**Kick-off: inspection quadcopter for hazardous areas**

Refineries, tank farms and pipeline operators send people up ladders to look for gas leaks. Their inspection contractors want an electric quadcopter that can do this where gas may occasionally be present. We'll build about 150 a year. It is a premium tool: safety and dependable field use come before price, but tooling must still make sense at that volume.

What it has to do:

- Work outdoors in zone 2 gas areas, sealed to IP54. Certification is a separate project, but the design must be laid out for that assessment, including static charge.
- Carry our gas detector: 0.5 kg, 74 mm in diameter and 62 mm deep, with four M3 threads on a 40 mm square and an M12 x 1 side plug. Other heads on the same screws and plug weigh up to 1.5 kg and are up to 200 mm deep. They must hang clear of the ground when it stands.
- Hover for 22 minutes with the 1.5 kg head.
- Weigh no more than 20 kg at take-off with that head, so that one technician can lift it out of a van.
- Keep everything that turns inside a 2.2 m circle, the size of the customers' fenced pads.
- Stow in a van bay 700 x 700 mm and 600 mm high, standing on its own feet.
- Be made ready to fly from the stowed state by one person in gloves, without tools.
- Have its batteries changed outside the zone without opening any sealed electronics. One hand tool is acceptable for this, since power connections must not come apart by accident.

Expect hard landings on concrete and gravel, sometimes on one side first. Processes, suppliers and the way we protect the electrics are open. Show me the alternatives you rejected, and say plainly what still needs testing.

# The design

## Loads behind the brief

A tally of the airframe, batteries and 1.5 kg head gives about 16.5 kg, or 162 N. My take-off budget is 14 kg, so this aluminium build exceeds it. I size for 162 N.

- **Full thrust:** 92 N per rotor at 3,900 rpm on full batteries, or 368 N in all. That is 2.3 times the weight.
- **Hard landing:** twice the weight, 324 N, on one skid, or 162 N on the toe of each skid.
- **Gas:** no sparking contacts, no loose plugs and no insulated metal that can charge.

## Four choices that set the layout

| Choice | Taken | Alternative | Why it loses |
|---|---|---|---|
| Gas protection | Potting, sealed box, locked plugs, contactless switching (Ex ec, mc) | Flameproof housings | At about 1 MPa, a battery case's 97 mm flat side needs a 5 mm wall, not 1.5. Two cases gain 1.5 kg, a whole payload |
| Propellers | 710 mm | 560 mm | Hover power rises by 710/560 to 2.14 kW, and 625 Wh then lasts 17.5 min |
| Arm fold | All four swing the same way, each along its own side | Mirrored pairs | Two arms would share a side with hinges 413 mm apart, and each needs 367 mm from hinge to motor rim |
| Batteries | On a tray between the legs | Flat inside the body | Two cases cover 200 x 300 mm of a 264 x 360 mm body, leaving no place for the 150 mm electronics box |

## Rotors for 22 minutes

Lifting 162 N on four 710 mm discs takes 1.05 kW ideally. I allow 1.69 kW from the battery, so propeller, motor and controller together must reach 62%. Two 355 Wh packs hold 710 Wh, and 0.37 h uses 625 Wh.

The motors drive directly. With a propeller figure of merit of 0.7:

| State | Torque needed | Motor gives |
|---|---|---|
| Hover, 40.5 N at 2,590 rpm | 1.4 N m | 1.5 N m rated |
| Full thrust, 92 N at 3,900 rpm | 3.1 N m | 3.2 N m peak |

Both margins are thin and rest on that guessed 0.7, so they aren't shown until motor and propeller have run on a thrust stand. Two 6901 bearings carry each shaft, and a screwed retainer under the lower one takes the lift.

Each blade weighs about 58 g, centred 150 mm out, so it pulls at 0.058 x 0.15 x 408² = 1.45 kN. Its 6 mm bolt is held on both sides, by 4 mm of hub ear and a 4 mm plate. In forward flight the blades also pry on that plate once a turn.

## Arms that lock without tools

The fold pin stands 292 mm from the centre. Thrust bends the joint with 92 N x 323 mm = 30 N m. Carried by the 11 mm tongue alone, that would be a 2.7 kN couple. A collar round the whole joint spreads it over 40 mm, at about 0.74 kN. It screws onto M42 x 1.5, pulls a 45° cone and presses the two halves face to face. After five to six turns it slides back. A sprung button 0.7 mm behind it stops it from backing off by more than half a turn.

The arm stub is 30 x 1 mm tube. At the root block's mouth, 92 N x 447 mm over 639 mm³ gives 64 MPa, and 6061-T6 yields at about 275.

Magnets hold the folded arms. An arm goes fully home only when the next arm's collar is also drawn back.

## Legs, tray and payload

Each side has one 25 x 1 mm leg on a 564 mm skid of 20 x 1.5 mm tube. The skids stand 560 mm apart. A toe-first landing bends the leg with about 51 N m, or 118 MPa. An 8 mm rib ties each leg socket to both frame plates, so the 2 mm lower plate doesn't take that moment alone.

The tray stands 292 mm up on two cross tubes. The payload plate hangs under it on four rubber mounts, with its underside 276 mm above the floor. Two shoulder bolts catch it after 4 mm if the mounts tear.

## Power, wires and static

The packs are in series at 44.4 V through a sealed 150 A fuse, against 126 A at full thrust. A solid-state switch in the sealed box feeds four 40 A outputs. The power button that commands it has contacts, so it must be a type approved for zone 2. The wires run inside the arms and cross each fold in a braided sleeve between round-lipped liners. Coiled slack in the tube pays out as the arm folds.

Glue insulates, so spring pins earth the arm tubes and the mast tube across it. A lead bonds the tray to the upper plate. A second one, on a screw of its own, bonds the payload plate to the tray, with slack for the 4 mm until the shoulder bolts catch. Exposed plastics are dissipative grades.

## Materials and processes at 150 a year

| Pieces | Material | Process | What it asks of the shape |
|---|---|---|---|
| Frame plates, tray, rails, ribs, posts | 6061-T6 | Laser, some tapped | Flat outlines |
| Arm, leg, skid, cross, mast tubes | 6061-T6 | Sawn, drilled where needed | Seats carry the play of stock tube |
| Hinge halves | 7075-T6 | Turned, milled | Round body, cuts from outside |
| Lock collar, motor base, bell | 6061-T6 | Turned | Working bores in one chucking |
| Motor shaft | Stainless 303 | Turned, ground | Plain bearing seats |
| Pods, heat sinks, hubs, sockets, battery caps | 6061-T6 | Milled | Cutter radii, few set-ups |
| Box wall, battery cases | 6063-T6 | Sawn extrusion | Constant section |
| Fuse panel | 5052-H32 | Laser, bent | Two bends |
| Canopy | ASA | Vacuum-formed | 3° draft |
| Blades | PA6-GF30 | Injection-moulded | Cored root, 3° draft |
| Tees, tray brackets, keeper, pod noses | PA12 | Powder printing | Slits where they clamp |

Only the blades justify injection moulds: 600 of each hand a year, with an aerofoil that must repeat for balance.

Stators, magnet rings, bearings, packs, plugs, glands, vents, flight controller, radio and GNSS head are bought.

## Assembly and service

The lower plate takes the leg sockets, distribution board and box wall, then the arm roots and upper plate. Pods are wired, tried and potted on the bench before they plug into the arms. Tray and legs follow, then the electronics deck, lid, mast and canopy. Batteries and balanced propellers go on last.

To change a battery, undo two M3 plug screws with a hex key, pull the plug, turn out the ring bolt by hand and slide the case forward. The box stays shut.

## Check against the brief

- **Zone 2:** laid out for Ex ec and mc, and for static charge; to be tested, including surface temperatures and the charge on the mast tube and payload plate. Glue would insulate the one and rubber mounts the other, and both could then charge and spark, so a spring pin earths the tube and a lead the plate. It isn't certified.
- **IP54:** to be tested.
- **Payload:** met for fit and lift. The 1.5 kg head fits the given screws and plug, with thrust at 2.3 times the weight on full batteries. How the rubber mounts hold a 200 mm deep head in a hard landing is to be tested.
- **200 mm heads:** met, with 76 mm left under them.
- **22 minutes:** to be tested. The calculation gives just 22, which leaves 12% in the packs. But the flight controller turns home at 43.5 V, which may come before the 22 minutes are up. If so, or once the packs age, the aircraft needs larger ones.
- **20 kg:** met on the tally at 16.5 kg; to be weighed.
- **2.2 m circle:** met at 1.94 m.
- **Van bay:** met at 606 x 582 x 537 mm against 700 x 700 x 600, with arms, blades and mast folded.
- **Ready without tools:** not shown yet. The collars and the friction-held mast need no tool, but glove use is to be tested. The collar torque that keeps the joint closed at full thrust has to be worked out and tried by hand. Vibration must not turn the collar back even the half turn that the button allows, as that unclamps the joint; this is to be tested too.
- **Battery change:** met with one hex key.
- **Hard landings:** to be tested. The sink speed that twice the weight covers has to be worked out. The leg and skid tubes stay below yield in the two cases above, but the printed tees and the joints aren't calculated. A full 324 N on a single toe sets the skid tube's wall: at 1 mm, 324 N x 246 mm over 270 mm³ would put 295 MPa in it, above yield. At 1.5 mm it has 375 mm³ and sees 212 MPa, for 84 g more. The leg's 236 MPa is too near the 240 MPa that 6061-T6 guarantees, with a screw hole uncounted. It needs a thicker wall, and the tees and the joints must be calculated and tested at this load too.
- **Volume and price:** not shown. The processes are chosen for 150 a year, but tool and piece costs must be worked out.

Some weak spots stay open. Aluminium costs mass. Four rotors leave no spare if one fails: the buyer must say whether that will do, or it needs a parachute or more rotors. In flight, the stop is only a guarded command on the remote. As 16.5 kg could fall on someone, and drifts as it falls, the manual must order everyone to stay at least as far to the side of the flight as it is high, and further where speed and wind, still to be worked out, demand it. Blade-root stress, which I estimate at 30 MPa at full thrust, needs a fatigue test.

design.py (build123d, millimetres) builds the pieces and their assembly, and ends with product, the parts list, where each made piece names the folder of its shop programs. Its other words: bodies: what moves as one, the first standing still; joins: how the copies of a body hold; joints: a tree, each at 0 in the pose drawn; stops: copies that meet at the end of a range; cables: drawn only; order: each copy with the way it comes from, and how far; show: about six seconds of the product at work; yearly: how many are made in a year; spec: the ratings, loads, sizes and flows of such a product; drives: what moves each axis; tools: tool points with their payload; balances: it walks, flies, swims or balances; tolerances: datums, sizes and fits that matter, by piece. Part 1 of 4:

FILE: design.py
"""Folding inspection quadcopter for hazardous areas, 1230 mm wheelbase. Its explosion protection is not tested or certified."""

import functools
import math
from collections import namedtuple

from build123d import *

# Protection is laid out for zone 2 (Ex ec mc): nothing sparks, and so nothing has to contain a blast. Power boards and windings are potted, plugs are locked, the supply is
#   switched without contacts, the avionics lie in a sealed box, and the metal is bonded by masked threads and screw seats, by spring pins across the arms' and the mast's glue and by leads to the tray and the payload plate
# Exposed polymers are carbon-filled dissipative grades (under 1 gigohm) of the materials named, and the skids earth the airframe

# ---- Layout. The front is -y; along an arm, u runs outward from the centre ----
ARM_Z = 460
ARM_ANGLES = (-135, -45, 45, 135)
ROTOR_U = 615
PROP_R, TOP_RPM = 355, 3900  # on full batteries, with 92 N of thrust
PROP_ANGLES = (-37, 43, -41, 43)
PROP_HANDS = (1, -1, 1, -1)  # 1 turns anticlockwise from above
TUBE_D, TUBE_WALL = 30, 1
CLAMP_PLAY, BOND_PLAY = 0.1, 0.2  # drawn tube is used as sold, so its seats carry the play
CLAMP_SEAT_D, BOND_SEAT_D = TUBE_D + CLAMP_PLAY, TUBE_D + BOND_PLAY
PLATE_T = 2
FLOOR_Z, ROOF_Z = 436, 478  # the faces between the two frame plates
GASKET_T, GASKET_SET = 1, 0.8  # free and squeezed

PITCH = {3: 0.5, 4: 0.7, 5: 0.8, 12: 1.5, 16: 1.5, 42: 1.5}
CLEAR = {3: 3.4, 4: 4.5, 5: 5.5, 12: 12.3}
X, Y, Z = Vector(1, 0, 0), Vector(0, 1, 0), Vector(0, 0, 1)

# kind: "drill", "ream", "flat" (flat floor), "tap" (blind) or "tap through"; sink: diameter of a countersink
Bore = namedtuple("Bore", "at along d depth kind sink", defaults=("drill", 0))


def corners(x, y):
    return [(sx * x, sy * y) for sx, sy in ((-1, -1), (1, -1), (1, 1), (-1, 1))]


def polar(r, angle):
    return r * math.cos(math.radians(angle)), r * math.sin(math.radians(angle))


def ring_of(r, count, first=0):
    return [polar(r, first + 360 * k / count) for k in range(count)]


def tan(angle):
    return math.tan(math.radians(angle))


# ---- Canopy ----
CANOPY_HALF_W, CANOPY_HALF_L, CANOPY_DIAGONAL = 132, 180, 169.5
CANOPY_DRAFT, CANOPY_WALL, CANOPY_EDGE_R, CANOPY_CORNER_R, CANOPY_GAP = 3, 1.8, 5, 14, 0.4
CANOPY_ROWS = [  # y, height of the spine, its half width, height of the shoulder beside it and at the edge
    (-190, 500, 55, 496, 493), (-135, 513, 58, 504, 500), (-90, 523, 63, 511, 504), (-45, 530, 69, 517, 508), (0, 532, 73, 519, 508),
    (45, 526, 73, 515, 502), (90, 514, 66, 505, 494), (135, 500, 59, 495, 489), (190, 487, 55, 486, 484),  # rear slope
]
FLANK_W = 20
CROWN_HALF_W, CROWN_HALF_L, CROWN_H, CROWN_BLEND = 60, 140, 3, 13
SCOOP_X, SCOOP_Y, SCOOP_HALF_W, SCOOP_HALF_L, SCOOP_DEPTH = 103, -15, 19, 80, 8
ARCH_R = (29, 29, 24, 24)
ARCH_U, ARCH_SKEW, ARCH_DEPTH = 166, 22.5, 17  # an arch is cut across the corner that it straddles
MAST_NOTCH_W, MAST_NOTCH_Z, MAST_NOTCH_R = 18, 476, 4.5
GNSS_HOLE_X, GNSS_HOLE_Y, GNSS_HOLE_D = 75, -36, 6

# ---- Centre frame ----
UPPER_INSET = 5.5
POST_H, POST_DEPTH, POST_T, POST_SCREW_X = ROOF_Z - FLOOR_Z, 14, 8, -9
POST_END_X, POST_SIDE_Y, POST_SCREW_Z = 42, 52, 14
POST_SPOTS = [(x, y, math.copysign(90, y)) for x, y in corners(POST_END_X, CANOPY_HALF_L - CANOPY_WALL)] + [(x, y, 0 if x > 0 else 180) for x, y in corners(CANOPY_HALF_W - CANOPY_WALL, POST_SIDE_Y)]
POST_NORMAL = Vector(*polar(1, CANOPY_DRAFT))
POST_HOLES = [Bore((POST_SCREW_X, 0, POST_T / 2), Y, 3, 7.5, "tap"), Bore((POST_SCREW_X, POST_H, POST_T / 2), -Y, 3, 7.5, "tap"),
              Bore((-POST_SCREW_Z * tan(CANOPY_DRAFT), POST_SCREW_Z, POST_T / 2), -POST_NORMAL, 3, 8, "tap")]
WINDOW_Y, WINDOW_W, WINDOW_L, WINDOW_R = 126, 84, 60, 12

ROOT_U, ROOT_L, ROOT_W = 112, 40, 48
ROOT_WAIST_X, ROOT_WAIST_Y, ROOT_WAIST_R = 28, -3, 10.5
ROOT_NOSE_D, ROOT_NOSE_L, ROOT_SHOULDER, ROOT_WAY_D = 35, 16, 6, 20
ROOT_TOP, ROOT_BOTTOM = ROOF_Z - ARM_Z, FLOOR_Z - ARM_Z
ROOT_SCREWS = [(v, ROOT_L / 2 + u) for v, u in corners(19.5, 14.5)]
ROOT_PINCH_Y, ROOT_PINCH_U, ROOT_PIN_U = -19.5, (14, 26), 20
SLIT = 3
ROOT_HOLES = [*(Bore((v, y, u), way, 4, 8, "tap") for y, way in ((ROOT_TOP, -Y), (ROOT_BOTTOM, Y)) for v, u in ROOT_SCREWS),
              *(Bore((-ROOT_W / 2, ROOT_PINCH_Y, u), X, CLEAR[4], ROOT_W / 2) for u in ROOT_PINCH_U),
              *(Bore((ROOT_W / 2, ROOT_PINCH_Y, u), -X, 4, ROOT_W / 2, "tap through") for u in ROOT_PINCH_U),
              Bore((0, ROOT_TOP, ROOT_PIN_U), -Y, 4, 4, "tap through")]
SEAL_T, SEAL_SET, SEAL_GRIP = 3, 2.5, 0.4  # free and squeezed; its holes are so much under the wires
BATTERY_WIRE, ARM_WIRE, PHASE_WIRE, DATA_WIRE, COAX, SIGNAL_WIRE, THIN_WIRE, BRAID = 6.5, 3.4, 2.8, 4.5, 4, 3, 2, 9.8
BUNDLE_R, BUNDLE = 2.8, [(ARM_WIRE, -30), (ARM_WIRE, 210), (SIGNAL_WIRE, 90)]  # plus, minus and throttle, and where each lies round the arm's axis

# ---- Sealed electronics box ----
BOX_APOTHEM, BOX_BORE, BOX_H, BOX_R, LID_T = 70, 132, 70, 6, PLATE_T
BOX_WALL, BOX_BOSS_R, BOX_PAD_U, BOX_PAD_W = 2.5, 4.2, 71, 22  # a boss for each screw, a pad for each gland
BOX_Z = FLOOR_Z + GASKET_SET
LID_Z = BOX_Z + BOX_H + GASKET_SET
BOX_SCREWS = ring_of(70.5, 8, 22.5)
BOX_HOLES = [*(Bore((*p, z), way, 3, 8.5, "tap") for z, way in ((0, Z), (BOX_H, -Z)) for p in BOX_SCREWS),
             *(Bore((*polar(BOX_PAD_U, a), ARM_Z - BOX_Z), -Vector(*polar(1, a)), 16, 6, "tap through") for a in ARM_ANGLES)]
POWER_X, POWER_Y, DATA_X = 10.5, 53, 54
FLOOR_GLANDS = [(-POWER_X, POWER_Y), (POWER_X, POWER_Y), (-DATA_X, 0), (DATA_X, 0)]  # battery minus and plus, button, detector
LID_GNSS, LID_AERIALS, LID_VENT, ELBOW_L = (30, GNSS_HOLE_Y), [(-42, 36), (42, 36)], (0, 0), 14
LID_FITTINGS = [LID_GNSS, *LID_AERIALS, LID_VENT]
STACK_POSTS = corners(52, 16)
STANDOFF_D, STANDOFF_L, SPACER_L, DAMPER_D, DAMPER_H = 4.2, 10, 25, 10, 12
PDB_D, PDB_T, PDB_TURN = 128, 2, -90
PDB_Z = FLOOR_Z - PLATE_T + STANDOFF_L
PDB_TOP, POTTING_COVER = PDB_Z + PDB_T, 4  # the gel covers every land and lead, and stays under the terminals' mouths
PDB_ARM_U, PDB_ARM_V, PDB_MOUTH_U, PDB_MOUTH_Z, PDB_BATTERY_HOLE, PDB_LEAD_HOLE = 41.5, 4.76, 49.5, 6.5, 4.6, 7  # screw terminals of 9.52 pitch
PDB_THROTTLES, PDB_SOCKETS, PDB_LINK = corners(24, 48), [(-27.5, 12), (27.5, 12)], (0, -52)  # latched sockets: arms; button and detector; flight controller
DECK_SIZE, DECK_Z = (114, 44, 6), PDB_TOP + SPACER_L + DAMPER_H
CONTROLLER_SIZE, RADIO_SIZE, RADIO_Y, RADIO_SCREWS = (80, 44, 16), (50, 24, 12), 42, [(-18, 0), (18, 0)]  # the lid is the radio's heat sink
RADIO_SPOTS = [(x, RADIO_Y + y) for x, y in RADIO_SCREWS]

# ---- Arm fold. The halves have their origin in the plane of the pin ----
HINGE_U, PIN_V, PIN_D, PIN_L, FOLD = 292, 14, 4, 20, 135
HINGE_D, SLEEVE_D, HINGE_WAY_D = 40, 36, 14
KNUCKLE_R, TONGUE_W, FORK_W = 6, 11, 11.2
RELIEF, RELIEF_V, RELIEF_R = 15, 4.6, 3.2
INNER_END, INNER_SEAT, OUTER_SEAT, OUTER_END = -55, -18, 18, 89
LOCK_D, LOCK_FROM, LOCK_TO, LOCK_SHOULDER = 42, -26, -RELIEF, 21  # the collar screws onto M42 x 1.5 on the inner half, and draws the outer half to it by a cone
INNER_PIN, OUTER_PIN = -35, 65
SLEEVE_PIN_D, SLEEVE_PIN_L = 4, 5  # driven into bare holes before the glue sets, a spring pin clocks each tube and earths it to its sleeve
CATCH_Z, CATCH_D, CATCH_L, CATCH_PIN_D, CATCH_STROKE = 32.2, 6, 7, 5, 2.3  # a sprung button under the sleeve keeps the collar from backing off
LINER_D, LINER_BORE, LINER_FLANGE_D, LINER_FLANGE_T, LINER_LIP_R = HINGE_WAY_D - 0.3, 10.5, 18, 1.5, 1.2
STRIKER, STRIKER_T, HOLD_D, HOLD_L, HOLD_BOSS_D = Vector(-18.3, 3.5, -8.5), 3, 8, 6, 10.5  # a magnet in the nose holds a folded arm to the next arm's inner half
SLEEVE_SLIT_W, SLEEVE_SLIT_L = 2, 11
INNER_OUTSIDE = [(SLEEVE_D / 2 - 0.5, INNER_END), (SLEEVE_D / 2, INNER_END + 0.5), (SLEEVE_D / 2, LOCK_FROM), (HINGE_D / 2, LOCK_FROM), (LOCK_D / 2, LOCK_FROM + 1), (LOCK_D / 2, LOCK_TO - 1), (HINGE_D / 2, LOCK_TO), (HINGE_D / 2, KNUCKLE_R)]
INNER_INSIDE = [(BOND_SEAT_D / 2 + 0.5, INNER_END), (BOND_SEAT_D / 2, INNER_END + 0.5), (BOND_SEAT_D / 2, INNER_SEAT), (HINGE_WAY_D / 2, INNER_SEAT), (HINGE_WAY_D / 2, KNUCKLE_R)]
OUTER_OUTSIDE = [(HINGE_D / 2, -KNUCKLE_R), (HINGE_D / 2, LOCK_SHOULDER), (SLEEVE_D / 2, LOCK_SHOULDER + (HINGE_D - SLEEVE_D) / 2), (SLEEVE_D / 2, OUTER_END - 1), (SLEEVE_D / 2 - 0.6, OUTER_END)]
OUTER_INSIDE = [(HINGE_WAY_D / 2, -KNUCKLE_R), (HINGE_WAY_D / 2, OUTER_SEAT), (BOND_SEAT_D / 2, OUTER_SEAT), (BOND_SEAT_D / 2, OUTER_END - 0.5), (BOND_SEAT_D / 2 + 0.5, OUTER_END)]
INNER_HOLES = [Bore((PIN_V, PIN_L / 2, 0), -Y, PIN_D + 0.03, PIN_L, "ream"), Bore((SLEEVE_D / 2, 0, INNER_PIN), -X, SLEEVE_PIN_D, 4), Bore(STRIKER, X, HOLD_D + 0.1, STRIKER_T)]
OUTER_HOLES = [Bore((PIN_V, TONGUE_W / 2, 0), -Y, PIN_D + 0.05, TONGUE_W, "ream"), Bore((SLEEVE_D / 2, 0, OUTER_PIN), -X, SLEEVE_PIN_D, 4), Bore((0, -SLEEVE_D / 2, CATCH_Z), Y, CATCH_D + 0.1, 4)]
COLLAR_D, COLLAR_END_D, COLLAR_FROM, COLLAR_TO = 52, 47, -24, 29
COLLAR_BORE, COLLAR_NECK, COLLAR_THREAD, COLLAR_RELIEF = 40.1, 36.2, (COLLAR_FROM, LOCK_TO - 1), 2.5
FLUTES, FLUTE_D, FLUTE_DEPTH = 10, 13, 2
DRAG_Z, DRAG_GROOVE_D, DRAG_GROOVE_W, DRAG_CORD = 26.8, 38.5, 2, 1.5  # O-ring 36 x 1.5
COLLAR_OUTSIDE = [(COLLAR_END_D / 2 - 0.5, COLLAR_FROM), (COLLAR_END_D / 2, COLLAR_FROM + 0.5), (COLLAR_END_D / 2, COLLAR_FROM + 8), (COLLAR_D / 2, COLLAR_FROM + 11), (COLLAR_D / 2, COLLAR_TO - 6), (COLLAR_END_D / 2, COLLAR_TO - 3), (COLLAR_END_D / 2, COLLAR_TO - 1), (COLLAR_END_D / 2 - 1, COLLAR_TO)]
COLLAR_INSIDE = [(LOCK_D / 2, COLLAR_FROM), (LOCK_D / 2, COLLAR_THREAD[1]), (LOCK_D / 2 + 0.2, COLLAR_THREAD[1]), (LOCK_D / 2 + 0.2, COLLAR_THREAD[1] + COLLAR_RELIEF), (COLLAR_BORE / 2, COLLAR_THREAD[1] + COLLAR_RELIEF),
                 *((d / 2, LOCK_SHOULDER + (HINGE_D - d) / 2) for d in (COLLAR_BORE, COLLAR_NECK)), (COLLAR_NECK / 2, COLLAR_TO)]
RING_D, RING_W, RING_LUG_W, RING_LUG_Y, RING_SCREW_Y, RING_SLIT = 40, 10, 12, -29, -25, 2
RING_HOLES = [Bore((-RING_LUG_W / 2, RING_SCREW_Y, RING_W / 2), X, CLEAR[3], RING_LUG_W / 2), Bore((RING_LUG_W / 2, RING_SCREW_Y, RING_W / 2), -X, 3, RING_LUG_W / 2, "tap through")]
COLLAR_TRAVEL = OUTER_END - RING_W - COLLAR_TO
ARM_PLUG_U, ARM_PLUG_D, ARM_PLUG_L = 455, 18, 36  # the pod plugs in inside the arm tube

# ---- Pod. Its origin is where the motor's axis crosses the arm's ----
POD_R, POD_TOP, POD_BOTTOM, POD_FRONT, POD_REAR = 36, 12, -12, 36, -46
SOCKET_END, SOCKET_SEAT, SOCKET_W, SOCKET_R, RIDGE_W, RIDGE_Z = -110, -55, 38, 14, 14, 25
POD_ROOM_D, POD_TAIL_X, POD_TAIL_R, POD_CEILING, POD_WAY_D = 64, -22, 20, 8, 13
POD_PINCH_X, POD_PINCH_Z, POD_PINCH_SEAT, POD_SLIT_L = (-103, -88), 20, 8, 36
POD_RIVETS_X = (-101, -91)
PILOT_D, PILOT_BORE, PILOT_TOP = 23.9, 19, 16.9
MOTOR_SCREWS = ring_of(18, 4, 45)  # motor base: four M4 on a 36 mm circle
PHASE_HOLES, PHASE_HOLE_D = [(23, -9), (23, 0), (23, 9)], 4.9
SINK_SCREWS = [(32, -16), (32, 16), (-41, 16.5), (-41, -16.5)]
NOSE_SCREWS, LAMP_LEAD_Z, LAMP_HOLE_D = [(-5.5, 5), (5.5, 5)], -1, 3.9
POD_HOLES = [*(Bore((*p, POD_TOP), -Z, CLEAR[4], POD_TOP - POD_CEILING) for p in MOTOR_SCREWS),
             *(Bore((*p, POD_CEILING), Z, PHASE_HOLE_D, POD_TOP - POD_CEILING, sink=PHASE_HOLE_D + 1) for p in PHASE_HOLES),
             *(Bore((*p, POD_BOTTOM), Z, 3, 7.5, "tap") for p in SINK_SCREWS),
             *(Bore((POD_FRONT, y, z), -X, 3, 8, "tap through") for y, z in NOSE_SCREWS),
             Bore((POD_FRONT, 0, LAMP_LEAD_Z), -X, LAMP_HOLE_D, 5, sink=LAMP_HOLE_D + 1),
             *(Bore((x, s * SOCKET_W / 2, 0), -s * Y, 3, 5, "tap through") for x in POD_RIVETS_X for s in (-1, 1))]
POD_PINCH_HOLES = [*(Bore((x, -SOCKET_W / 2, POD_PINCH_Z), Y, 6, SOCKET_W / 2 - POD_PINCH_SEAT, "flat") for x in POD_PINCH_X),
                   *(Bore((x, -POD_PINCH_SEAT, POD_PINCH_Z), Y, CLEAR[3], POD_PINCH_SEAT) for x in POD_PINCH_X),
                   *(Bore((x, 0, POD_PINCH_Z), Y, 3, 13, "tap through") for x in POD_PINCH_X)]
SINK_Z, SINK_T, SINK_PLAY, SINK_LAND_H = POD_BOTTOM - GASKET_SET, 3, 0.2, 2
FINS, FIN_PITCH, FIN_T, FIN_H, FIN_FIELD = 10, 6, 2, 8, (72, 58, 22)
ESC_GAP, ESC_T, ESC_SCREWS, PAD_T = 1.5, 1.6, [(18, -18), (18, 18), (-18, 20.3), (-18, -20.3)], 0.5
ESC_Z = SINK_Z + SINK_LAND_H + PAD_T
ESC_TOP = ESC_Z + ESC_T
ESC_PLUS, ESC_MINUS, ESC_SIGNAL, ESC_LAMP = (-27.5, 8.5), (-27.5, 0), (-34, 2), (28, 0)
SINK_HOLES = [*(Bore((*p, 0), -Z, CLEAR[3], SINK_T) for p in SINK_SCREWS), *(Bore((*p, SINK_LAND_H), -Z, 3, SINK_LAND_H + SINK_T, "tap through") for p in ESC_SCREWS)]
NOSE_SIDE = [(POD_FRONT, -23), (45, -23), (63, 3), (63, 11), (53, 16), (POD_FRONT, POD_TOP)]
NOSE_PLAN = [(POD_FRONT, 19), (57, 17), (64, 10)]
NOSE_R, NOSE_SEAT_X = 2.5, 41
LAMP_D, LAMP_DEPTH, LAMP_DOME = 19, 4, 3
HOLD = Bore(Vector(-STRIKER.X - HINGE_U, HINGE_U + STRIKER.Z - PIN_V).rotate(Axis.Z, -FOLD) + Vector(HINGE_U - ROTOR_U, PIN_V, STRIKER.Y), X.rotate(Axis.Z, -FOLD), HOLD_D + 0.2, HOLD_L)

BEARING_BORE, BEARING_D, BEARING_W = 12, 24, 6  # 6901
BEARING_Z, BEARING_SEAT_D, JOURNAL_D = (17, 35), 23.99, 11.99  # seats M6 and g5: the inner rings slide, so that the spring preloads them
BASE_FOOT_D, BASE_SKIRT_D, BASE_TOP, BASE_HUB_D, BASE_LIP_Z = 56, 84, 20, 28, 42.2
STATOR_D, STATOR_Z, STATOR_H, STATOR_SLOTS = 81, 26, 10, 36
MAGNET_BORE, IRON_BORE, MAGNET_Z, MAGNET_H, POLES = 81.6, 84.6, 25, 12, 42
BELL_D, IRON_Z, BELL_SEAT, BELL_Z, BELL_CEILING, BELL_RIM_Z, BELL_BOSS_D, BELL_TOP = 87, 21, 43, 39.5, 43, 48, 32, 56
VENTS, VENT_D = ring_of(31, 6), 12
SHAFT_PRESS_D, SHAFT_HEAD_D, SHAFT_HEAD_H, RETAINER_D, RETAINER_T = 12.03, 14.95, 2, 15.5, 3.5
HUB_SCREWS = ring_of(10, 4, 45)  # propeller face: four M3 on a 20 mm circle
BASE_OUTSIDE = [(BASE_FOOT_D / 2 - 0.5, POD_TOP), (BASE_FOOT_D / 2, POD_TOP + 0.5), (BASE_FOOT_D / 2, 16), (BASE_FOOT_D / 2 + 2, 18), (BASE_SKIRT_D / 2, 18.5), (BASE_SKIRT_D / 2, BASE_TOP), (BASE_HUB_D / 2 + 1.2, BASE_TOP), (BASE_HUB_D / 2 + 1.2, STATOR_Z), (BASE_HUB_D / 2 - 0.02, STATOR_Z), (BASE_HUB_D / 2 - 0.02, BASE_LIP_Z - 0.5), (BASE_HUB_D / 2 - 0.5, BASE_LIP_Z)]
BASE_INSIDE = [(BEARING_SEAT_D / 2 + 0.5, POD_TOP), (BEARING_SEAT_D / 2, POD_TOP + 0.5), (BEARING_SEAT_D / 2, BEARING_Z[1] + BEARING_W), (BEARING_D / 2 - 1.5, BEARING_Z[1] + BEARING_W), (BEARING_D / 2 - 1.5, BASE_LIP_Z)]
BASE_HOLES = [*(Bore((*p, POD_TOP), Z, 4, BASE_TOP - POD_TOP, "tap through") for p in MOTOR_SCREWS), *(Bore((*p, POD_TOP), Z, PHASE_HOLE_D, BASE_TOP - POD_TOP) for p in PHASE_HOLES)]
BELL_OUTSIDE = [(IRON_BORE / 2 - 0.5, BELL_Z), (IRON_BORE / 2 - 0.03, BELL_Z + 0.5), (IRON_BORE / 2 - 0.03, BELL_SEAT), (BELL_D / 2, BELL_SEAT), (BELL_D / 2, BELL_RIM_Z - 2.5), (BELL_D / 2 - 2.5, BELL_RIM_Z), (BELL_BOSS_D / 2 + 3, BELL_RIM_Z),
                (BELL_BOSS_D / 2, BELL_RIM_Z + 2), (BELL_BOSS_D / 2, BELL_TOP - 0.5), (BELL_BOSS_D / 2 - 0.5, BELL_TOP)]
BELL_INSIDE = [(IRON_BORE / 2 - 1.5, BELL_Z), (IRON_BORE / 2 - 1.5, BELL_CEILING), (BEARING_BORE / 2, BELL_CEILING), (BEARING_BORE / 2, BELL_TOP)]
BELL_HOLES = [*(Bore((*p, BELL_TOP), -Z, 3, BELL_TOP - BELL_CEILING, "tap through") for p in HUB_SCREWS), *(Bore((*p, BELL_RIM_Z), -Z, VENT_D, BELL_RIM_Z - BELL_CEILING) for p in VENTS)]
SHAFT_OUTSIDE = [(JOURNAL_D / 2 - 0.4, BEARING_Z[0]), (JOURNAL_D / 2, BEARING_Z[0] + 0.4), (JOURNAL_D / 2, BELL_CEILING - 1), (SHAFT_PRESS_D / 2, BELL_CEILING), (SHAFT_PRESS_D / 2, BELL_TOP), (SHAFT_HEAD_D / 2, BELL_TOP), (SHAFT_HEAD_D / 2, BELL_TOP + SHAFT_HEAD_H - 0.4), (SHAFT_HEAD_D / 2 - 0.4, BELL_TOP + SHAFT_HEAD_H)]
SHAFT_HOLE = Bore((0, 0, BEARING_Z[0]), Z, 4, 8.5, "tap")
BEARING_SPACER = (21, 23.9, BEARING_Z[1] - BEARING_Z[0] - BEARING_W)  # bore, outside, length

# ---- Folding propeller ----
PIVOT_X, PIVOT_D, BLADE_FOLD = 24, 6, 90
HUB_T, HUB_EAR_R, HUB_BLOCK_W, HUB_BLOCK_L, HUB_PILOT_D = 5.8, 14.5, 20.2, 29, 15
HUB_PLATE_T = 4  # in forward flight the blades pry on the plate once a turn
WASHER_T, WASHER_D, CUFF_T, CUFF_R, CUFF_L, CUFF_DRAFT = 0.5, 24, 7, 13.5, 12, 3
CUFF_PLAY, WAVE_SEAT_D, WAVE_SEAT_H = 0.2, 12.6, 1.8  # a wave spring takes up the play and lifts the blade against the plate
HUB_H = HUB_T + CUFF_PLAY + 2 * WASHER_T + CUFF_T
PIVOT_SPOTS, PIVOT_HOLE_D = [(PIVOT_X, 0), (-PIVOT_X, 0)], PIVOT_D + 0.1
HUB_HOLES = [*(Bore((*p, HUB_H), -Z, CLEAR[3], HUB_H) for p in HUB_SCREWS), *(Bore((*p, HUB_T), -Z, PIVOT_HOLE_D, HUB_T) for p in PIVOT_SPOTS)]
HUB_PLATE_HOLES = [Bore((*p, HUB_PLATE_T), -Z, d, HUB_PLATE_T) for spots, d in ((HUB_SCREWS, CLEAR[3]), (PIVOT_SPOTS, PIVOT_HOLE_D)) for p in spots]
BLADE_EDGE, GATE_FLAT = 0.9, 12.8  # the flat sinks the gate's stub
CORING_WALL, CORING_Z, CORING_L, CORING_RIB_Y, CORING_R, CORING_SLOPE = 3, 0.3, 50, 3, 0.7, 2  # the root is ribbed underneath, and the ribs run out in the neck
BLADE_ROWS = [  # radius, leading edge, trailing edge, pitch angle, thickness, rise. The blade rises a little from its cuff, so that its pull eases the lift's moment on the neck
    (PIVOT_X + CUFF_L, CUFF_R, -CUFF_R, 0, CUFF_T, 0), (41, CUFF_R, -14, 1, 6.2, 0.1), (50, 14, -21, 7, 4.6, 0.4), (62, 16, -36, 15, 4.4, 0.8), (82, 17, -44, 18.5, 4.3, 1.3), (112, 17.5, -44, 17.5, 4.2, 1.8),
    (165, 17, -38, 15, 3.8, 2), (230, 14.5, -29, 12, 3.2, 2), (295, 10.5, -21.5, 9.5, 2.4, 2), (330, 8, -18.5, 8.5, 2, 2), (347, 3, -16, 8, 1.6, 2), (PROP_R, -5, -12, 8, 1.3, 2),
]
NECK_L = 34  # over this length the cuff's section blends into the aerofoil

# ---- Landing gear. Socket and fitting have z along the leg ----
SKID_X, SKID_Z, SKID_D, SKID_L, SKID_WALL = 280, 23, 20, 564, 1.5  # a 1 mm wall would yield with a whole hard landing on one toe
LEG_D, LEG_WALL, LEG_SPLAY = 25, 1, 21.5
LEG_SPAN = (FLOOR_Z - PLATE_T - SKID_Z) / math.cos(math.radians(LEG_SPLAY))
FOAM_D, FOAM_L, CAP_L, CAP_PLUG_L = 2 * SKID_Z, 204, 9, 12
LEG_SOCKET_D, LEG_SOCKET_L, LEG_SEAT, LEG_SEAT_D, LEG_CLOCK_Z = 33, 52, -10, LEG_D + CLAMP_PLAY, -30
LEG_FLANGE_X, LEG_FLANGE_W, LEG_FLANGE_Z, LEG_FLANGE_R = (-23, 17), 51, -17, 6
LEG_LUG_W, LEG_PINCH_Y, LEG_PINCH_Z, LEG_SLIT_L = 14, 21, -43, 28
LEG_SCREWS = [(x, y) for x in (-13, 6) for y in (-19, 19)]
RIB_L, RIB_BEAM_H, RIB_BEAM_L, RIB_TOP_W = 100, 16, 50, 10  # a rib ties each socket's inner screws to both frame plates
RIB_SCREW_Y = (RIB_L - RIB_TOP_W) / 2
RIB_HOLES = [*(Bore((y, RIB_BEAM_H, POST_T / 2), -Y, CLEAR[4], RIB_BEAM_H) for _, y in LEG_SCREWS[:2]),
             *(Bore((s * RIB_SCREW_Y, z, POST_T / 2), way, 4, 8, "tap") for z, way in ((0, Y), (POST_H, -Y)) for s in (-1, 1))]
LEG_TOP = Plane(origin=(0, 0, 0), x_dir=(math.cos(math.radians(LEG_SPLAY)), 0, -math.sin(math.radians(LEG_SPLAY))), z_dir=(math.sin(math.radians(LEG_SPLAY)), 0, math.cos(math.radians(LEG_SPLAY))))
LEG_CLOCK_HOLE = Bore((0, -LEG_SOCKET_D / 2, LEG_CLOCK_Z), Y, 4, 5, "tap through")
LEG_SOCKET_HOLES = [*(Bore(LEG_TOP.from_local_coords((*p, 0)), -LEG_TOP.z_dir, 4, 8, "tap") for p in LEG_SCREWS), LEG_CLOCK_HOLE,
                    Bore((LEG_LUG_W / 2, LEG_PINCH_Y, LEG_PINCH_Z), -X, CLEAR[4], LEG_LUG_W / 2), Bore((-LEG_LUG_W / 2, LEG_PINCH_Y, LEG_PINCH_Z), X, 4, LEG_LUG_W / 2, "tap through")]
TEE_D, TEE_L, TEE_NECK_D, TEE_H, TEE_EAR_W, TEE_SCREW_Y, TEE_SCREW_Z, PRINT_SLIT = 28, 72, 32, 60, 13, 21, 32, 1.5
TEE_PIN_D, TEE_PIN_Z, FITTING_WASHER_T = 4, 45, 0.8  # the pin keeps the skid from slewing
LEG_L = 419
TEE_SEAT = LEG_SPAN + LEG_SEAT - LEG_L

# ---- Tray ----
TRAY_W, TRAY_L, TRAY_R, TRAY_Z = 286, 302, 58, 292
CROSS_D, CROSS_WALL, CROSS_Y, CROSS_Z = 14, 1, 60, 280
BRACKET_X = SKID_X - (CROSS_Z - SKID_Z) * tan(LEG_SPLAY)
BRACKET_SLEEVE_D, BRACKET_SLEEVE_L, BRACKET_BEAM_D, BRACKET_CUP_D, BRACKET_CUP = 30.5, 30, 15, 19, (-18, 3)
BRACKET_PINCH_X, BRACKET_PINCH_Z = -20, -8
CROSS_L = round(2 * BRACKET_X)
SADDLE_X, SADDLE_L, SADDLE_R, SADDLE_SLIT, SADDLE_SCREW_Y = 127, 32, 2, 2, 11.5
SADDLE_TOP, SADDLE_SEAT_D = TRAY_Z - PLATE_T - CROSS_Z, CROSS_D + CLAMP_PLAY
SADDLE_HOLES = [Bore((-SADDLE_SCREW_Y, SADDLE_TOP, POST_T / 2), -Y, 3, 9, "tap"), Bore((SADDLE_SCREW_Y, SADDLE_TOP, POST_T / 2), -Y, CLEAR[3], SADDLE_TOP),
                Bore((SADDLE_SCREW_Y, -SADDLE_TOP, POST_T / 2), Y, 3, SADDLE_TOP, "tap through")]
TRAY_GLANDS = [(-103, -100), (103, -100), (95, 40), (-95, 40)]
TRAY_LEAD_HOLE, TRAY_LEAD_D = (-19, 78), 10
AERIAL_D, AERIAL_L, AERIAL_FOOT_D, AERIAL_FOOT_L = 9, 90, 16, 12  # two dipoles hang under the rear glands
TRAY_WINDOWS, TRAY_WINDOW = [(0, 16), (0, 100)], (40, 24, 8)
PAYLOAD_POSTS, PAYLOAD_W, PAYLOAD_L, DETECTOR_SCREWS = corners(16, 42), 56, 100, corners(20, 20)
SAFETY_SPOTS, SAFETY_HOLE_D = [(0, -43.5), (0, 43.5)], 8.4  # two shoulder bolts pass the plate freely, and catch it if the mounts tear
PAYLOAD_Z = TRAY_Z - PLATE_T - DAMPER_H - PLATE_T
DETECTOR_D, DETECTOR_H, DETECTOR_PLUG_Z, DETECTOR_PLUG_L = 74, 62, -18, 22
DETECTOR_PORT = Bore(Vector(DETECTOR_D / 2 + 1, 0, DETECTOR_PLUG_Z), -X, 12, 8)  # M12 x 1 sensor socket

# ---- Batteries. A case has its origin under the middle of its front face ----
CASE_X, CASE_Y, CASE_W, CASE_H, CASE_L, CASE_WALL, CASE_R = 43.5, -103, 35, 100, 300, 1.5, 4
END_T, END_SPIGOT, END_POCKET, END_PLAY = 3, 8, (25, 72, 5.5), 0.3
END_SPIGOT_SIZE = (CASE_W - 2 * (CASE_WALL + END_PLAY), CASE_H - 2 * (CASE_WALL + END_PLAY), CASE_R - CASE_WALL)
END_SCREW_Y = END_T + END_SPIGOT / 2
END_HOLES = [Bore((0, s * (CASE_H / 2 - CASE_WALL - END_PLAY), END_SCREW_Y), -s * Y, 3, 8, "tap") for s in (-1, 1)]
PORT_Y, PORT_W, PORT_H, PORT_SCREW, JACK_L, VALVE_Y = -10, 13, 29, 20, 8, 26
PORT_SPOTS = [(0, PORT_SCREW), (0, -PORT_SCREW)]
PORT_HOLES = [*(Bore((x, PORT_Y + y, 0), Z, 3, END_T, "tap through") for x, y in PORT_SPOTS), Bore((0, VALVE_Y, 0), Z, CLEAR[12], END_T)]
CELL_SIZE = (29, 268, 96)  # 475 Wh a litre, and 3 mm of room to swell
SLIDE_T, SLIDE_W, SLIDE_TOE, SLIDE_TOE_W, SLIDE_TAPER_L, SLIDE_SLOT, SLIDE_STOP_L, RING_Y = 3, 22, 7, 12, 25, (250, 12), 4, -37
RAIL_FROM, RAIL_TO, RAIL_GAP, RAIL_FLARE, RAIL_FLARE_L = CASE_Y - 1, 128, SLIDE_W + 0.6, 4, 20
INNER_RAIL_W, TAB_X, TAB_W, TAB_Y = 6, 17, 12, (RAIL_FROM + 6, -81, -60, RAIL_TO - 6)
OUTER_RAIL_W, RAIL_SCREW_Y = 10, 88
RAIL_HOLES = [Bore((OUTER_RAIL_W / 2, s * RAIL_SCREW_Y, PLATE_T), -Z, CLEAR[3], PLATE_T, sink=6.8) for s in (-1, 1)]
KEEPER_Y, KEEPER_L, KEEPER_WALL, KEEPER_PLAY, KEEPER_FLARE, KEEPER_FOOT = RAIL_TO + 2, 14, 3, 0.4, 1.5, 4  # a double hoop holds the cases' rear ends
KEEPER_SCREWS, KEEPER_NOTCH = [(x, 5.5) for x in (-70, 0, 70)], (10, 2)  # the notch lets the case's screw head pass
POLE_Z, PLUG_POLE, FUSE_LEAD_X = SLIDE_T + CASE_H / 2 + PORT_Y, 7, 3  # plus is the upper pole of either pack
PANEL_Y, PANEL_W, PANEL_H, PANEL_T, PANEL_FOOT, PANEL_VISOR, PANEL_BEND_R = -28, 48, 86, 1.5, 22, 28, 1.5
PANEL_SCREWS = [(-14, 14), (14, 14)]
EARTH_STUDS = [(-16, 55), (16, 55)]  # an earthing lead clips on here before the packs are handled
EARTH_TAB, EARTH_POST, EARTH_RISER = 7, 2, (TAB_X, 102)  # the tray's bonding lead: its rail tab, its canopy post, and where it rises through the rear windows
PLATE_EARTH, EARTH_NUT, EARTH_LOOP_X = (23.5, -34.5), 1, 45  # the payload plate's bonding lead: its own screw, its panel nut under the tray, and how far its slack loops out
LUG_D, LUG_BORE, LUG_T, LUG_L, LUG_BARREL_D, LUG_BARREL_L = 6, 3.2, 0.8, 11, 3.2, 5  # ring terminal DIN 46234 3-1
FUSE_Z, FUSE_TILT, FUSE_D, FUSE_L, FUSE_POST, FUSE_POST_D, BUTTON_Z = 31, 20, 13, 48, 14, 9, 64

# ---- GNSS mast ----
MAST_X, MAST_Z, MAST_D, MAST_WALL, MAST_FOLD = 150, 502, 6, 1, 90  # it folds to the rear, along the canopy
MAST_BAR_W, MAST_BAR_X, MAST_BAR_Z, MAST_BAR_TOP, MAST_STEP_X, MAST_LIP_W, MAST_LIP_Z = 15, (100, 178), 468, 474, 122, 6, 485
FOOT_D, FOOT_TIP_D, FOOT_TOP, FOOT_SEAT, FOOT_TONGUE, FOOT_SHOULDER = 14, 9, 22, 11, 6, 10
MAST_EAR_X, MAST_EAR_T, MAST_EAR_TOP, MAST_BED_Z = MAST_X - FOOT_TONGUE / 2, 6, MAST_Z + 6, MAST_Z - FOOT_D / 2
DISC_D, DISC_BORE, DISC_T, DISC_SET = 12, 4.2, 1.2, 1.3  # two nested disc springs press the foot on the ear: 1.3 N m of friction
MAST_SCREWS_X = (105, 117)
MAST_HOLES = [*(Bore((x, 0, ROOF_Z), -Z, 3, ROOF_Z - MAST_BAR_Z, "tap through") for x in MAST_SCREWS_X), Bore((MAST_EAR_X, 0, MAST_Z), -X, 4.2, MAST_EAR_T),
              Bore((MAST_X - 1, -MAST_BAR_W / 2, MAST_BAR_TOP), Y, 3, 8, "tap")]
FOOT_OUTSIDE = [(FOOT_D / 2, -FOOT_D / 2), (FOOT_D / 2, 14), (FOOT_TIP_D / 2, FOOT_TOP)]
MAST_PIN_D, MAST_PIN_L, MAST_PIN_Z = 2, 6, 13.5  # a spring pin in bare holes earths the mast tube to its foot across the glue
FOOT_HOLES = [Bore((0, 0, FOOT_TOP), -Z, MAST_D + 0.1, FOOT_TOP - FOOT_SEAT, "flat"), Bore((0, -FOOT_TONGUE / 2, 0), Y, 4.2, FOOT_TONGUE),
              Bore((0, -FOOT_D / 2, MAST_PIN_Z), Y, MAST_PIN_D, 5)]
MAST_L, GNSS_SIZE, GNSS_NECK = 103, (40, 40, 14), 8

# ---- Tubes: outside, wall, length, cross holes ----
STUB_U = ROOT_U + ROOT_SHOULDER + SEAL_SET
ARM_TUBE_U = HINGE_U + OUTER_SEAT
STUB = (TUBE_D, TUBE_WALL, HINGE_U + INNER_SEAT - STUB_U, [Bore((0, TUBE_D / 2, ROOT_U + ROOT_PIN_U - STUB_U), -Y, 4.2, 3), Bore((TUBE_D / 2, 0, HINGE_U + INNER_PIN - STUB_U), -X, SLEEVE_PIN_D, 3)])
ARM_TUBE = (TUBE_D, TUBE_WALL, ROTOR_U + SOCKET_SEAT - SEAL_SET - ARM_TUBE_U, [Bore((TUBE_D / 2, 0, OUTER_PIN - OUTER_SEAT), -X, SLEEVE_PIN_D, 3), Bore((0, -TUBE_D / 2, CATCH_Z - OUTER_SEAT), Y, CATCH_D + 0.5, 3),
            *(Bore((s * TUBE_D / 2, 0, ROTOR_U + x - ARM_TUBE_U), -s * X, 3.3, 3) for x in POD_RIVETS_X for s in (-1, 1))])
LEG_TUBE = (LEG_D, LEG_WALL, LEG_L, [Bore((0, -LEG_D / 2, LEG_L - LEG_SEAT + LEG_CLOCK_Z), Y, 4.2, 3), *(Bore((s * LEG_D / 2, 0, TEE_PIN_Z - TEE_SEAT), -s * X, TEE_PIN_D, 3) for s in (-1, 1))])
SKID_TUBE = (SKID_D, SKID_WALL, SKID_L, [])
CROSS_TUBE = (CROSS_D, CROSS_WALL, CROSS_L, [])
MAST_TUBE = (MAST_D, MAST_WALL, MAST_L, [Bore((0, -MAST_D / 2, MAST_PIN_Z - FOOT_SEAT), Y, MAST_PIN_D, 2)])
PHASE_BUSH = (5, 1, BASE_TOP - POD_CEILING + 2, [])  # it slips over its lead, and the potting seals it
LAMP_BUSH = (4, 0.9, 6, [])
PLUG_JACKET = (ARM_PLUG_D + 11, 5.5, 24, [])  # it keeps the plug from rattling in the arm tube
SKID_SLEEVE = (FOAM_D, (FOAM_D - SKID_D) / 2, FOAM_L, [])


# ================= Features that many pieces share =================
def rod(at, along, d, length, mode=Mode.ADD):
    add(Solid.make_cylinder(d / 2, length, Plane(origin=at, z_dir=along)), mode=mode)


def block(low, high, mode=Mode.ADD):
    add(Solid.make_box(*(Vector(high) - Vector(low)), Plane(origin=low)), mode=mode)


def drill(holes):
    """Threads stand at their major diameter; under a blind one the core hole runs three pitches on."""
    for hole in holes:
        at, way = Vector(hole.at), Vector(hole.along)
        rod(at - way * 0.2, way, hole.d, hole.depth + 0.2, Mode.SUBTRACT)
        if hole.kind == "tap":
            rod(at, way, hole.d - PITCH[hole.d], hole.depth + 3 * PITCH[hole.d], Mode.SUBTRACT)
        if hole.sink:
            add(Solid.make_cone(hole.sink / 2, 0, hole.sink / 2, Plane(origin=at, z_dir=way)), mode=Mode.SUBTRACT)


def turn(outside, inside=None, mode=Mode.ADD):
    """Revolves the section between two lists of (radius, z) about z."""
    inside = inside or [(0, outside[0][1]), (0, outside[-1][1])]
    with BuildSketch(Plane.XZ) as section:
        Polygon(*outside, *inside[::-1], align=None)
    revolve(section.sketch, Axis.Z, mode=mode)


def pierce(spots, d):
    """Round holes in the sketch that is being drawn."""
    with Locations(*spots):
        Circle(d / 2, mode=Mode.SUBTRACT)


def lead_in(at, inward, d, width=0.7):
    add(Solid.make_cone(d / 2 + width, d / 2, width, Plane(origin=at, z_dir=inward)), mode=Mode.SUBTRACT)


def on_arm(angle, u, v=0):
    return tuple(Vector(u, v).rotate(Axis.Z, angle))[:2]


def tube(d, wall, length, holes=()):
    with BuildPart() as piece:
        with BuildSketch():
            Circle(d / 2)
            Circle(d / 2 - wall, mode=Mode.SUBTRACT)
        extrude(amount=length)
        drill(holes)
    return piece.part


# ================= Canopy =================
def body_plan(inset):
    """The eight-sided plan that canopy and frame plates share."""
    w, l, d = CANOPY_HALF_W - inset, CANOPY_HALF_L - inset, (CANOPY_DIAGONAL - inset) * math.sqrt(2)
    with BuildSketch() as plan:
        Polygon((w, d - w), (d - l, l), (l - d, l), (-w, d - w), (-w, w - d), (l - d, -l), (d - l, -l), (w, w - d), align=None)
        fillet(plan.vertices(), CANOPY_CORNER_R - inset)
    return plan.sketch


def blend(t):
    t = min(max(t, 0), 1)
    return t * t * (3 - 2 * t)


def row_at(rows, x):
    """The row at x, on a smooth curve through the given rows."""
    k = min(max(sum(r[0] <= x for r in rows) - 1, 0), len(rows) - 2)
    p, a, b, q = rows[max(k - 1, 0)], rows[k], rows[k + 1], rows[min(k + 2, len(rows) - 1)]
    step = b[0] - a[0]
    t = (x - a[0]) / step
    return [a[i] + (b[i] - a[i]) * blend(t) + step * t * (1 - t) * ((1 - t) * (b[i] - p[i]) / (b[0] - p[0]) - t * (q[i] - a[i]) / (q[0] - a[0])) for i in range(1, len(a))]


def roof(x, y, under=0):
    """Height of the canopy's top: spine, flanks, shoulders, crown and scoops; or of the face so far under it."""
    if under:
        return roof(x, y) - under * math.hypot(1, (roof(x + 1, y) - roof(x - 1, y)) / 2, (roof(x, y + 1) - roof(x, y - 1)) / 2)
    spine, half, shoulder, edge = row_at(CANOPY_ROWS, y)
    x, foot = abs(x), half + FLANK_W / 2
    side = shoulder + (edge - shoulder) * (x - foot) / (CANOPY_HALF_W - foot)
    crown = blend((CROWN_HALF_W - math.hypot(x, max(abs(y) - CROWN_HALF_L + CROWN_HALF_W, 0))) / CROWN_BLEND + 0.5)
    scoop = blend(1.2 - math.hypot((x - SCOOP_X) / SCOOP_HALF_W, ((y - SCOOP_Y) / SCOOP_HALF_L) ** 2))
    return spine + (side - spine) * blend((x - half) / FLANK_W + 0.2) + CROWN_H * crown - SCOOP_DEPTH * scoop


@functools.cache
def canopy_body(wall, low):
    """The solid form that lies wall inside the canopy's skin, from the height low up."""
    across, sky = range(-138, 139, 6), 600
    sections = []
    for y in range(-189, 190, 9):
        line = [(x, y, roof(x, y, wall)) for x in across]
        frame = Wire.make_polygon([line[-1], (across[-1], y, sky), (across[0], y, sky), line[0]], close=False)
        sections.append(Wire([Edge.make_spline(line, parameters=list(range(len(line)))), *frame.edges()]))
    with BuildPart() as form:
        with BuildSketch(Plane.XY.offset(low)):
            add(body_plan(wall + (low - FLOOR_Z) * tan(CANOPY_DRAFT)))
        extrude(amount=550 - low, taper=CANOPY_DRAFT)
        add(Solid.make_loft(sections), mode=Mode.SUBTRACT)
        fillet(form.faces().sort_by(Axis.Z)[-1].edges(), CANOPY_EDGE_R - wall)
    return form.part


def post_place(x, y, angle):
    return Pos(x, y, FLOOR_Z) * Rot(0, 0, angle) * Rot(90, 0, 0) * Pos(0, 0, -POST_T / 2)


def carried(place, hole):
    """A hole of a piece that stands at place, in the product's coordinates."""
    there = Plane(place * Plane(origin=hole.at, z_dir=hole.along).location)
    return hole._replace(at=there.origin, along=there.z_dir)


CANOPY_HOLES = [Bore(h.at - h.along * CANOPY_WALL, h.along, CLEAR[3] + 0.6, 3) for h in (carried(post_place(*p), POST_HOLES[2]) for p in POST_SPOTS[2:])]  # sides and rear only
GNSS_HOLE_WAY = Vector(roof(GNSS_HOLE_X + 1, GNSS_HOLE_Y) - roof(GNSS_HOLE_X - 1, GNSS_HOLE_Y), 0, -2).normalized()  # square to the flank
GNSS_HOLE = Bore(Vector(GNSS_HOLE_X, GNSS_HOLE_Y, roof(GNSS_HOLE_X, GNSS_HOLE_Y)) - GNSS_HOLE_WAY * 3, GNSS_HOLE_WAY, GNSS_HOLE_D, 9)


ARCH_ANGLES = [a - math.copysign(ARCH_SKEW, tan(a)) for a in ARM_ANGLES]
ARCHES = [Plane(origin=(*polar(ARCH_U, arm), ARM_Z), x_dir=(*polar(1, a + 90), 0), z_dir=(*polar(1, a), 0)) for arm, a in zip(ARM_ANGLES, ARCH_ANGLES)]


@functools.cache
def make_canopy():
    with BuildPart() as canopy:
        add(canopy_body(0, FLOOR_Z + CANOPY_GAP))
        add(canopy_body(CANOPY_WALL, FLOOR_Z - 2), mode=Mode.SUBTRACT)
        for arch, r in zip(ARCHES, ARCH_R):
            with BuildSketch(arch.offset(-ARCH_DEPTH)):
                Circle(r)
                Rectangle(2 * r, 40, align=(Align.CENTER, Align.MAX))
        with BuildSketch(Plane.YZ.offset(CANOPY_HALF_W - 8)):
            with Locations((0, MAST_NOTCH_Z)):
                RectangleRounded(MAST_NOTCH_W, 60, MAST_NOTCH_R, align=(Align.CENTER, Align.MAX))
        extrude(amount=30, mode=Mode.SUBTRACT)
        drill([*CANOPY_HOLES, GNSS_HOLE])
    return canopy.part


# ================= Centre frame =================
ROOT_SPOTS = [on_arm(a, ROOT_U + u, v) for a in ARM_ANGLES for v, u in ROOT_SCREWS]
POST_SCREW_SPOTS = [(x + polar(POST_SCREW_X, a)[0], y + polar(POST_SCREW_X, a)[1]) for x, y, a in POST_SPOTS]
LEG_TOP_X = SKID_X - (FLOOR_Z - PLATE_T - SKID_Z) * tan(LEG_SPLAY)
LEG_SPOTS = [(s * (LEG_TOP_X + x), s * y) for x, y in LEG_SCREWS for s in (1, -1)]
RIB_X = LEG_TOP_X + LEG_SCREWS[0][0]
RIB_SPOTS = corners(RIB_X, RIB_SCREW_Y)


def box_plan(grown=0):
    with BuildSketch() as plan:
        RegularPolygon(BOX_APOTHEM + grown, 8, major_radius=False, rotation=22.5)
        fillet(plan.vertices(), BOX_R + grown)
    return plan.sketch


def make_lower_plate():
    with BuildPart() as plate:
        with BuildSketch():
            add(body_plan(0))
            with Locations((0, WINDOW_Y), (0, -WINDOW_Y)):
                RectangleRounded(WINDOW_W, WINDOW_L, WINDOW_R, mode=Mode.SUBTRACT)
            pierce(ROOT_SPOTS + LEG_SPOTS + RIB_SPOTS, CLEAR[4])
            pierce(POST_SCREW_SPOTS + BOX_SCREWS, CLEAR[3])
            pierce(FLOOR_GLANDS, CLEAR[12])
            pierce(STACK_POSTS, STANDOFF_D)
        extrude(amount=PLATE_T)
    return plate.part


def make_upper_plate():
    with BuildPart() as plate:
        with BuildSketch():
            add(body_plan(UPPER_INSET))
            add(box_plan(4), mode=Mode.SUBTRACT)
            with Locations((0, WINDOW_Y), (0, -WINDOW_Y)):
                RectangleRounded(WINDOW_W, WINDOW_L, WINDOW_R, mode=Mode.SUBTRACT)
            pierce(ROOT_SPOTS + RIB_SPOTS, CLEAR[4])
            pierce(POST_SCREW_SPOTS + [(x, 0) for x in MAST_SCREWS_X], CLEAR[3])
        extrude(amount=PLATE_T)
    return plate.part


def make_canopy_post():
    with BuildPart() as post:
        with BuildSketch():
            Polygon((-POST_DEPTH, 0), (0, 0), (-POST_H * tan(CANOPY_DRAFT), POST_H), (-POST_DEPTH, POST_H), align=None)
        extrude(amount=POST_T)
        drill(POST_HOLES)
    return post.part

def make_leg_rib():
    half = [(RIB_L / 2, 0), (RIB_L / 2, POST_H), (RIB_L / 2 - RIB_TOP_W, POST_H), (RIB_BEAM_L / 2, RIB_BEAM_H)]
    with BuildPart() as rib:
        with BuildSketch() as side:
            Polygon(*half, *((-x, y) for x, y in half[::-1]), align=None)
            fillet(side.vertices().group_by(Axis.Y)[1], 3)
        extrude(amount=POST_T)
        drill(RIB_HOLES)
    return rib.part


def root_section():
    with BuildSketch() as section:
        with Locations((0, ROOT_BOTTOM)):
            Rectangle(ROOT_W, ROOT_TOP - ROOT_BOTTOM, align=(Align.CENTER, Align.MIN))
        chamfer(section.vertices(), 0.8)
        pierce([(s * ROOT_WAIST_X, ROOT_WAIST_Y) for s in (-1, 1)], 2 * ROOT_WAIST_R)
    return section.sketch


def make_root_block():
    """z runs out along the arm and y is up."""
    with BuildPart() as root:
        extrude(root_section(), ROOT_L, dir=Z)
        rod((0, 0, ROOT_L), Z, ROOT_NOSE_D, ROOT_NOSE_L)
        end = ROOT_L + ROOT_NOSE_L
        turn([(ROOT_WAY_D / 2, 0), (ROOT_WAY_D / 2, ROOT_SHOULDER), (CLAMP_SEAT_D / 2, ROOT_SHOULDER), (CLAMP_SEAT_D / 2, end - 0.5), (CLAMP_SEAT_D / 2 + 0.5, end)], mode=Mode.SUBTRACT)
        block((-SLIT / 2, ROOT_BOTTOM, 0), (SLIT / 2, -ROOT_WAY_D / 2 + 0.5, end), Mode.SUBTRACT)
        drill(ROOT_HOLES)
    return root.part


def make_socket_seal():
    with BuildPart() as seal:
        with BuildSketch():
            Circle(TUBE_D / 2)
            for d, angle in BUNDLE:
                pierce([polar(BUNDLE_R, angle)], d - SEAL_GRIP)
        extrude(amount=SEAL_T)
    return seal.part


def box_wall_outline():
    with BuildSketch() as outline:
        Circle(BOX_BORE / 2 + BOX_WALL)
        with Locations(*BOX_SCREWS):
            Circle(BOX_BOSS_R)
        for angle in ARM_ANGLES[:2]:
            Rectangle(2 * BOX_PAD_U, BOX_PAD_W, rotation=angle)
        fillet([v for v in outline.vertices() if abs(v.Y) > 1 and math.hypot(v.X, v.Y) < BOX_BORE / 2 + BOX_WALL + 0.01], 1.5)
    return outline.sketch


def make_box_wall():
    with BuildPart() as wall:
        extrude(box_wall_outline(), BOX_H, dir=Z)
        rod((0, 0, 0), Z, BOX_BORE, BOX_H, Mode.SUBTRACT)
        drill(BOX_HOLES)
    return wall.part


def make_box_gasket():
    with BuildPart() as gasket:
        with BuildSketch():
            add(box_plan(0.5))
            Circle(BOX_BORE / 2 - 0.5, mode=Mode.SUBTRACT)
            pierce(BOX_SCREWS, CLEAR[3])
        extrude(amount=GASKET_T)
    return gasket.part


def make_box_lid():
    with BuildPart() as lid:
        with BuildSketch():
            add(box_plan())
            pierce(BOX_SCREWS + RADIO_SPOTS, CLEAR[3])
            pierce(LID_FITTINGS, CLEAR[12])
        extrude(amount=LID_T)
    return lid.part


def on_board(spots):
    return [on_arm(-PDB_TURN, *spot) for spot in spots]


def make_distribution_board():
    with BuildPart() as board:
        with BuildSketch():
            Circle(PDB_D / 2)
            pierce(on_board(STACK_POSTS), 3.2)
            pierce(on_board(FLOOR_GLANDS[:2]), PDB_BATTERY_HOLE)
            pierce(on_board(FLOOR_GLANDS[2:]), PDB_LEAD_HOLE)
        extrude(amount=PDB_T)
    return board.part


def make_box_potting():
    top = PDB_TOP + POTTING_COVER
    with BuildPart() as gel:
        turn([(BOX_BORE / 2 - 0.5, FLOOR_Z), (BOX_BORE / 2 - 0.5, FLOOR_Z + GASKET_T), (BOX_BORE / 2, FLOOR_Z + GASKET_T), (BOX_BORE / 2, top)])
        rod((0, 0, PDB_Z), Z, PDB_D, PDB_T, Mode.SUBTRACT)
        for spot in STACK_POSTS:
            rod((*spot, FLOOR_Z), Z, 6.4, top - FLOOR_Z, Mode.SUBTRACT)
        for spot, wire, end in zip(FLOOR_GLANDS, (BATTERY_WIRE, BATTERY_WIRE, DATA_WIRE, DATA_WIRE), (PDB_Z, PDB_Z, top, top)):
            rod((*spot, FLOOR_Z), Z, 17.4, 3.3, Mode.SUBTRACT)
            rod((*spot, FLOOR_Z), Z, wire + 0.1, end - FLOOR_Z, Mode.SUBTRACT)
    return gel.part


def make_avionics_deck():
    with BuildPart() as deck:
        with BuildSketch():
            RectangleRounded(*DECK_SIZE)
            pierce(STACK_POSTS, CLEAR[3])
        extrude(amount=PLATE_T)
    return deck.part


# ================= Arm =================
def make_arm_stub():
    return tube(*STUB)


def make_arm_tube():
    return tube(*ARM_TUBE)


def knuckle(way, flank, end):
    """Cuts a hinge half back to the pin's plane but for its knuckle, relieves it outside flank and slits its sleeve."""
    with BuildSketch(Plane.XZ) as beyond:
        with Locations((0, way * KNUCKLE_R)):
            Rectangle(60, 2 * KNUCKLE_R)
        with Locations((PIN_V + 0.1, 0)):
            SlotOverall(2 * KNUCKLE_R + 0.2, 2 * KNUCKLE_R, mode=Mode.SUBTRACT)
    extrude(beyond.sketch, 30, both=True, mode=Mode.SUBTRACT)
    with BuildSketch(Plane.XY.offset(-way * RELIEF)) as relief:
        with Locations((RELIEF_V + 15, flank + 15), (RELIEF_V + 15, -flank - 15)):
            RectangleRounded(30, 30, RELIEF_R)
    extrude(relief.sketch, 30, dir=way * Z, mode=Mode.SUBTRACT)
    with BuildSketch(Plane.XZ) as slit:
        with Locations((0, end)):
            SlotOverall(2 * SLEEVE_SLIT_L, SLEEVE_SLIT_W, rotation=90)
    extrude(slit.sketch, SLEEVE_D, dir=-Y, mode=Mode.SUBTRACT)


def make_inner_hinge():
    with BuildPart() as half:
        turn(INNER_OUTSIDE, INNER_INSIDE)
        knuckle(1, PIN_L / 2, INNER_END)
        block((0, -FORK_W / 2, -RELIEF), (HINGE_D, FORK_W / 2, 2 * KNUCKLE_R), Mode.SUBTRACT)
        block((-HINGE_D, -HINGE_D, LOCK_TO + 0.5), (STRIKER.X, HINGE_D, KNUCKLE_R), Mode.SUBTRACT)
        drill(INNER_HOLES)
        add(Solid.make_cone(INNER_HOLES[-1].d / 2, 0, INNER_HOLES[-1].d / 2 / tan(59), Plane(origin=STRIKER + X * STRIKER_T, z_dir=X)), mode=Mode.SUBTRACT)
    return half.part


def make_outer_hinge():
    with BuildPart() as half:
        turn(OUTER_OUTSIDE, OUTER_INSIDE)
        knuckle(-1, TONGUE_W / 2, OUTER_END)
        drill(OUTER_HOLES)
    return half.part


def make_wire_liner():
    top = OUTER_SEAT + LINER_FLANGE_T
    with BuildPart() as liner:
        turn([(LINER_D / 2, 0.4), (LINER_D / 2, OUTER_SEAT), (LINER_FLANGE_D / 2, OUTER_SEAT), (LINER_FLANGE_D / 2, top)], [(LINER_BORE / 2, 0.4), (LINER_BORE / 2, top)])
        fillet(liner.edges().filter_by(GeomType.CIRCLE).sort_by(SortBy.RADIUS)[:2], LINER_LIP_R)
    return liner.part


def make_plug_jacket():
    return tube(*PLUG_JACKET)


FLUTE_SPOTS = ring_of(COLLAR_D / 2 - FLUTE_DEPTH + FLUTE_D / 2, FLUTES)


def make_lock_collar():
    with BuildPart() as collar:
        turn(COLLAR_OUTSIDE, COLLAR_INSIDE)
        rod((0, 0, DRAG_Z - DRAG_GROOVE_W / 2), Z, DRAG_GROOVE_D, DRAG_GROOVE_W, Mode.SUBTRACT)
        with BuildSketch(Plane.XY.offset(COLLAR_FROM)):
            with Locations(*FLUTE_SPOTS):
                Circle(FLUTE_D / 2)
        extrude(amount=COLLAR_TO - COLLAR_FROM, mode=Mode.SUBTRACT)
    return collar.part


def ring_outline():
    with BuildSketch() as outline:
        Circle(RING_D / 2)
        RectangleRounded(RING_LUG_W, -RING_LUG_Y, 1, align=(Align.CENTER, Align.MAX))
        fillet([v for v in outline.vertices() if abs(abs(v.X) - RING_LUG_W / 2) < 0.01 and v.Y > RING_SCREW_Y], 2.2)
    return outline.sketch


def make_clamp_ring():
    with BuildPart() as ring:
        with BuildSketch():
            add(ring_outline())
            Circle(SLEEVE_D / 2, mode=Mode.SUBTRACT)
            Rectangle(RING_SLIT, -RING_LUG_Y, align=(Align.CENTER, Align.MAX), mode=Mode.SUBTRACT)
        extrude(amount=RING_W)
        drill(RING_HOLES)
    return ring.part


# ================= Pod and motor =================
def tangent(point, centre, r, side):
    """Where a line from point touches the circle."""
    away = Vector(point) - Vector(centre)
    return Vector(centre) + away.normalized().rotate(Axis.Z, side * math.degrees(math.acos(r / away.length))) * r
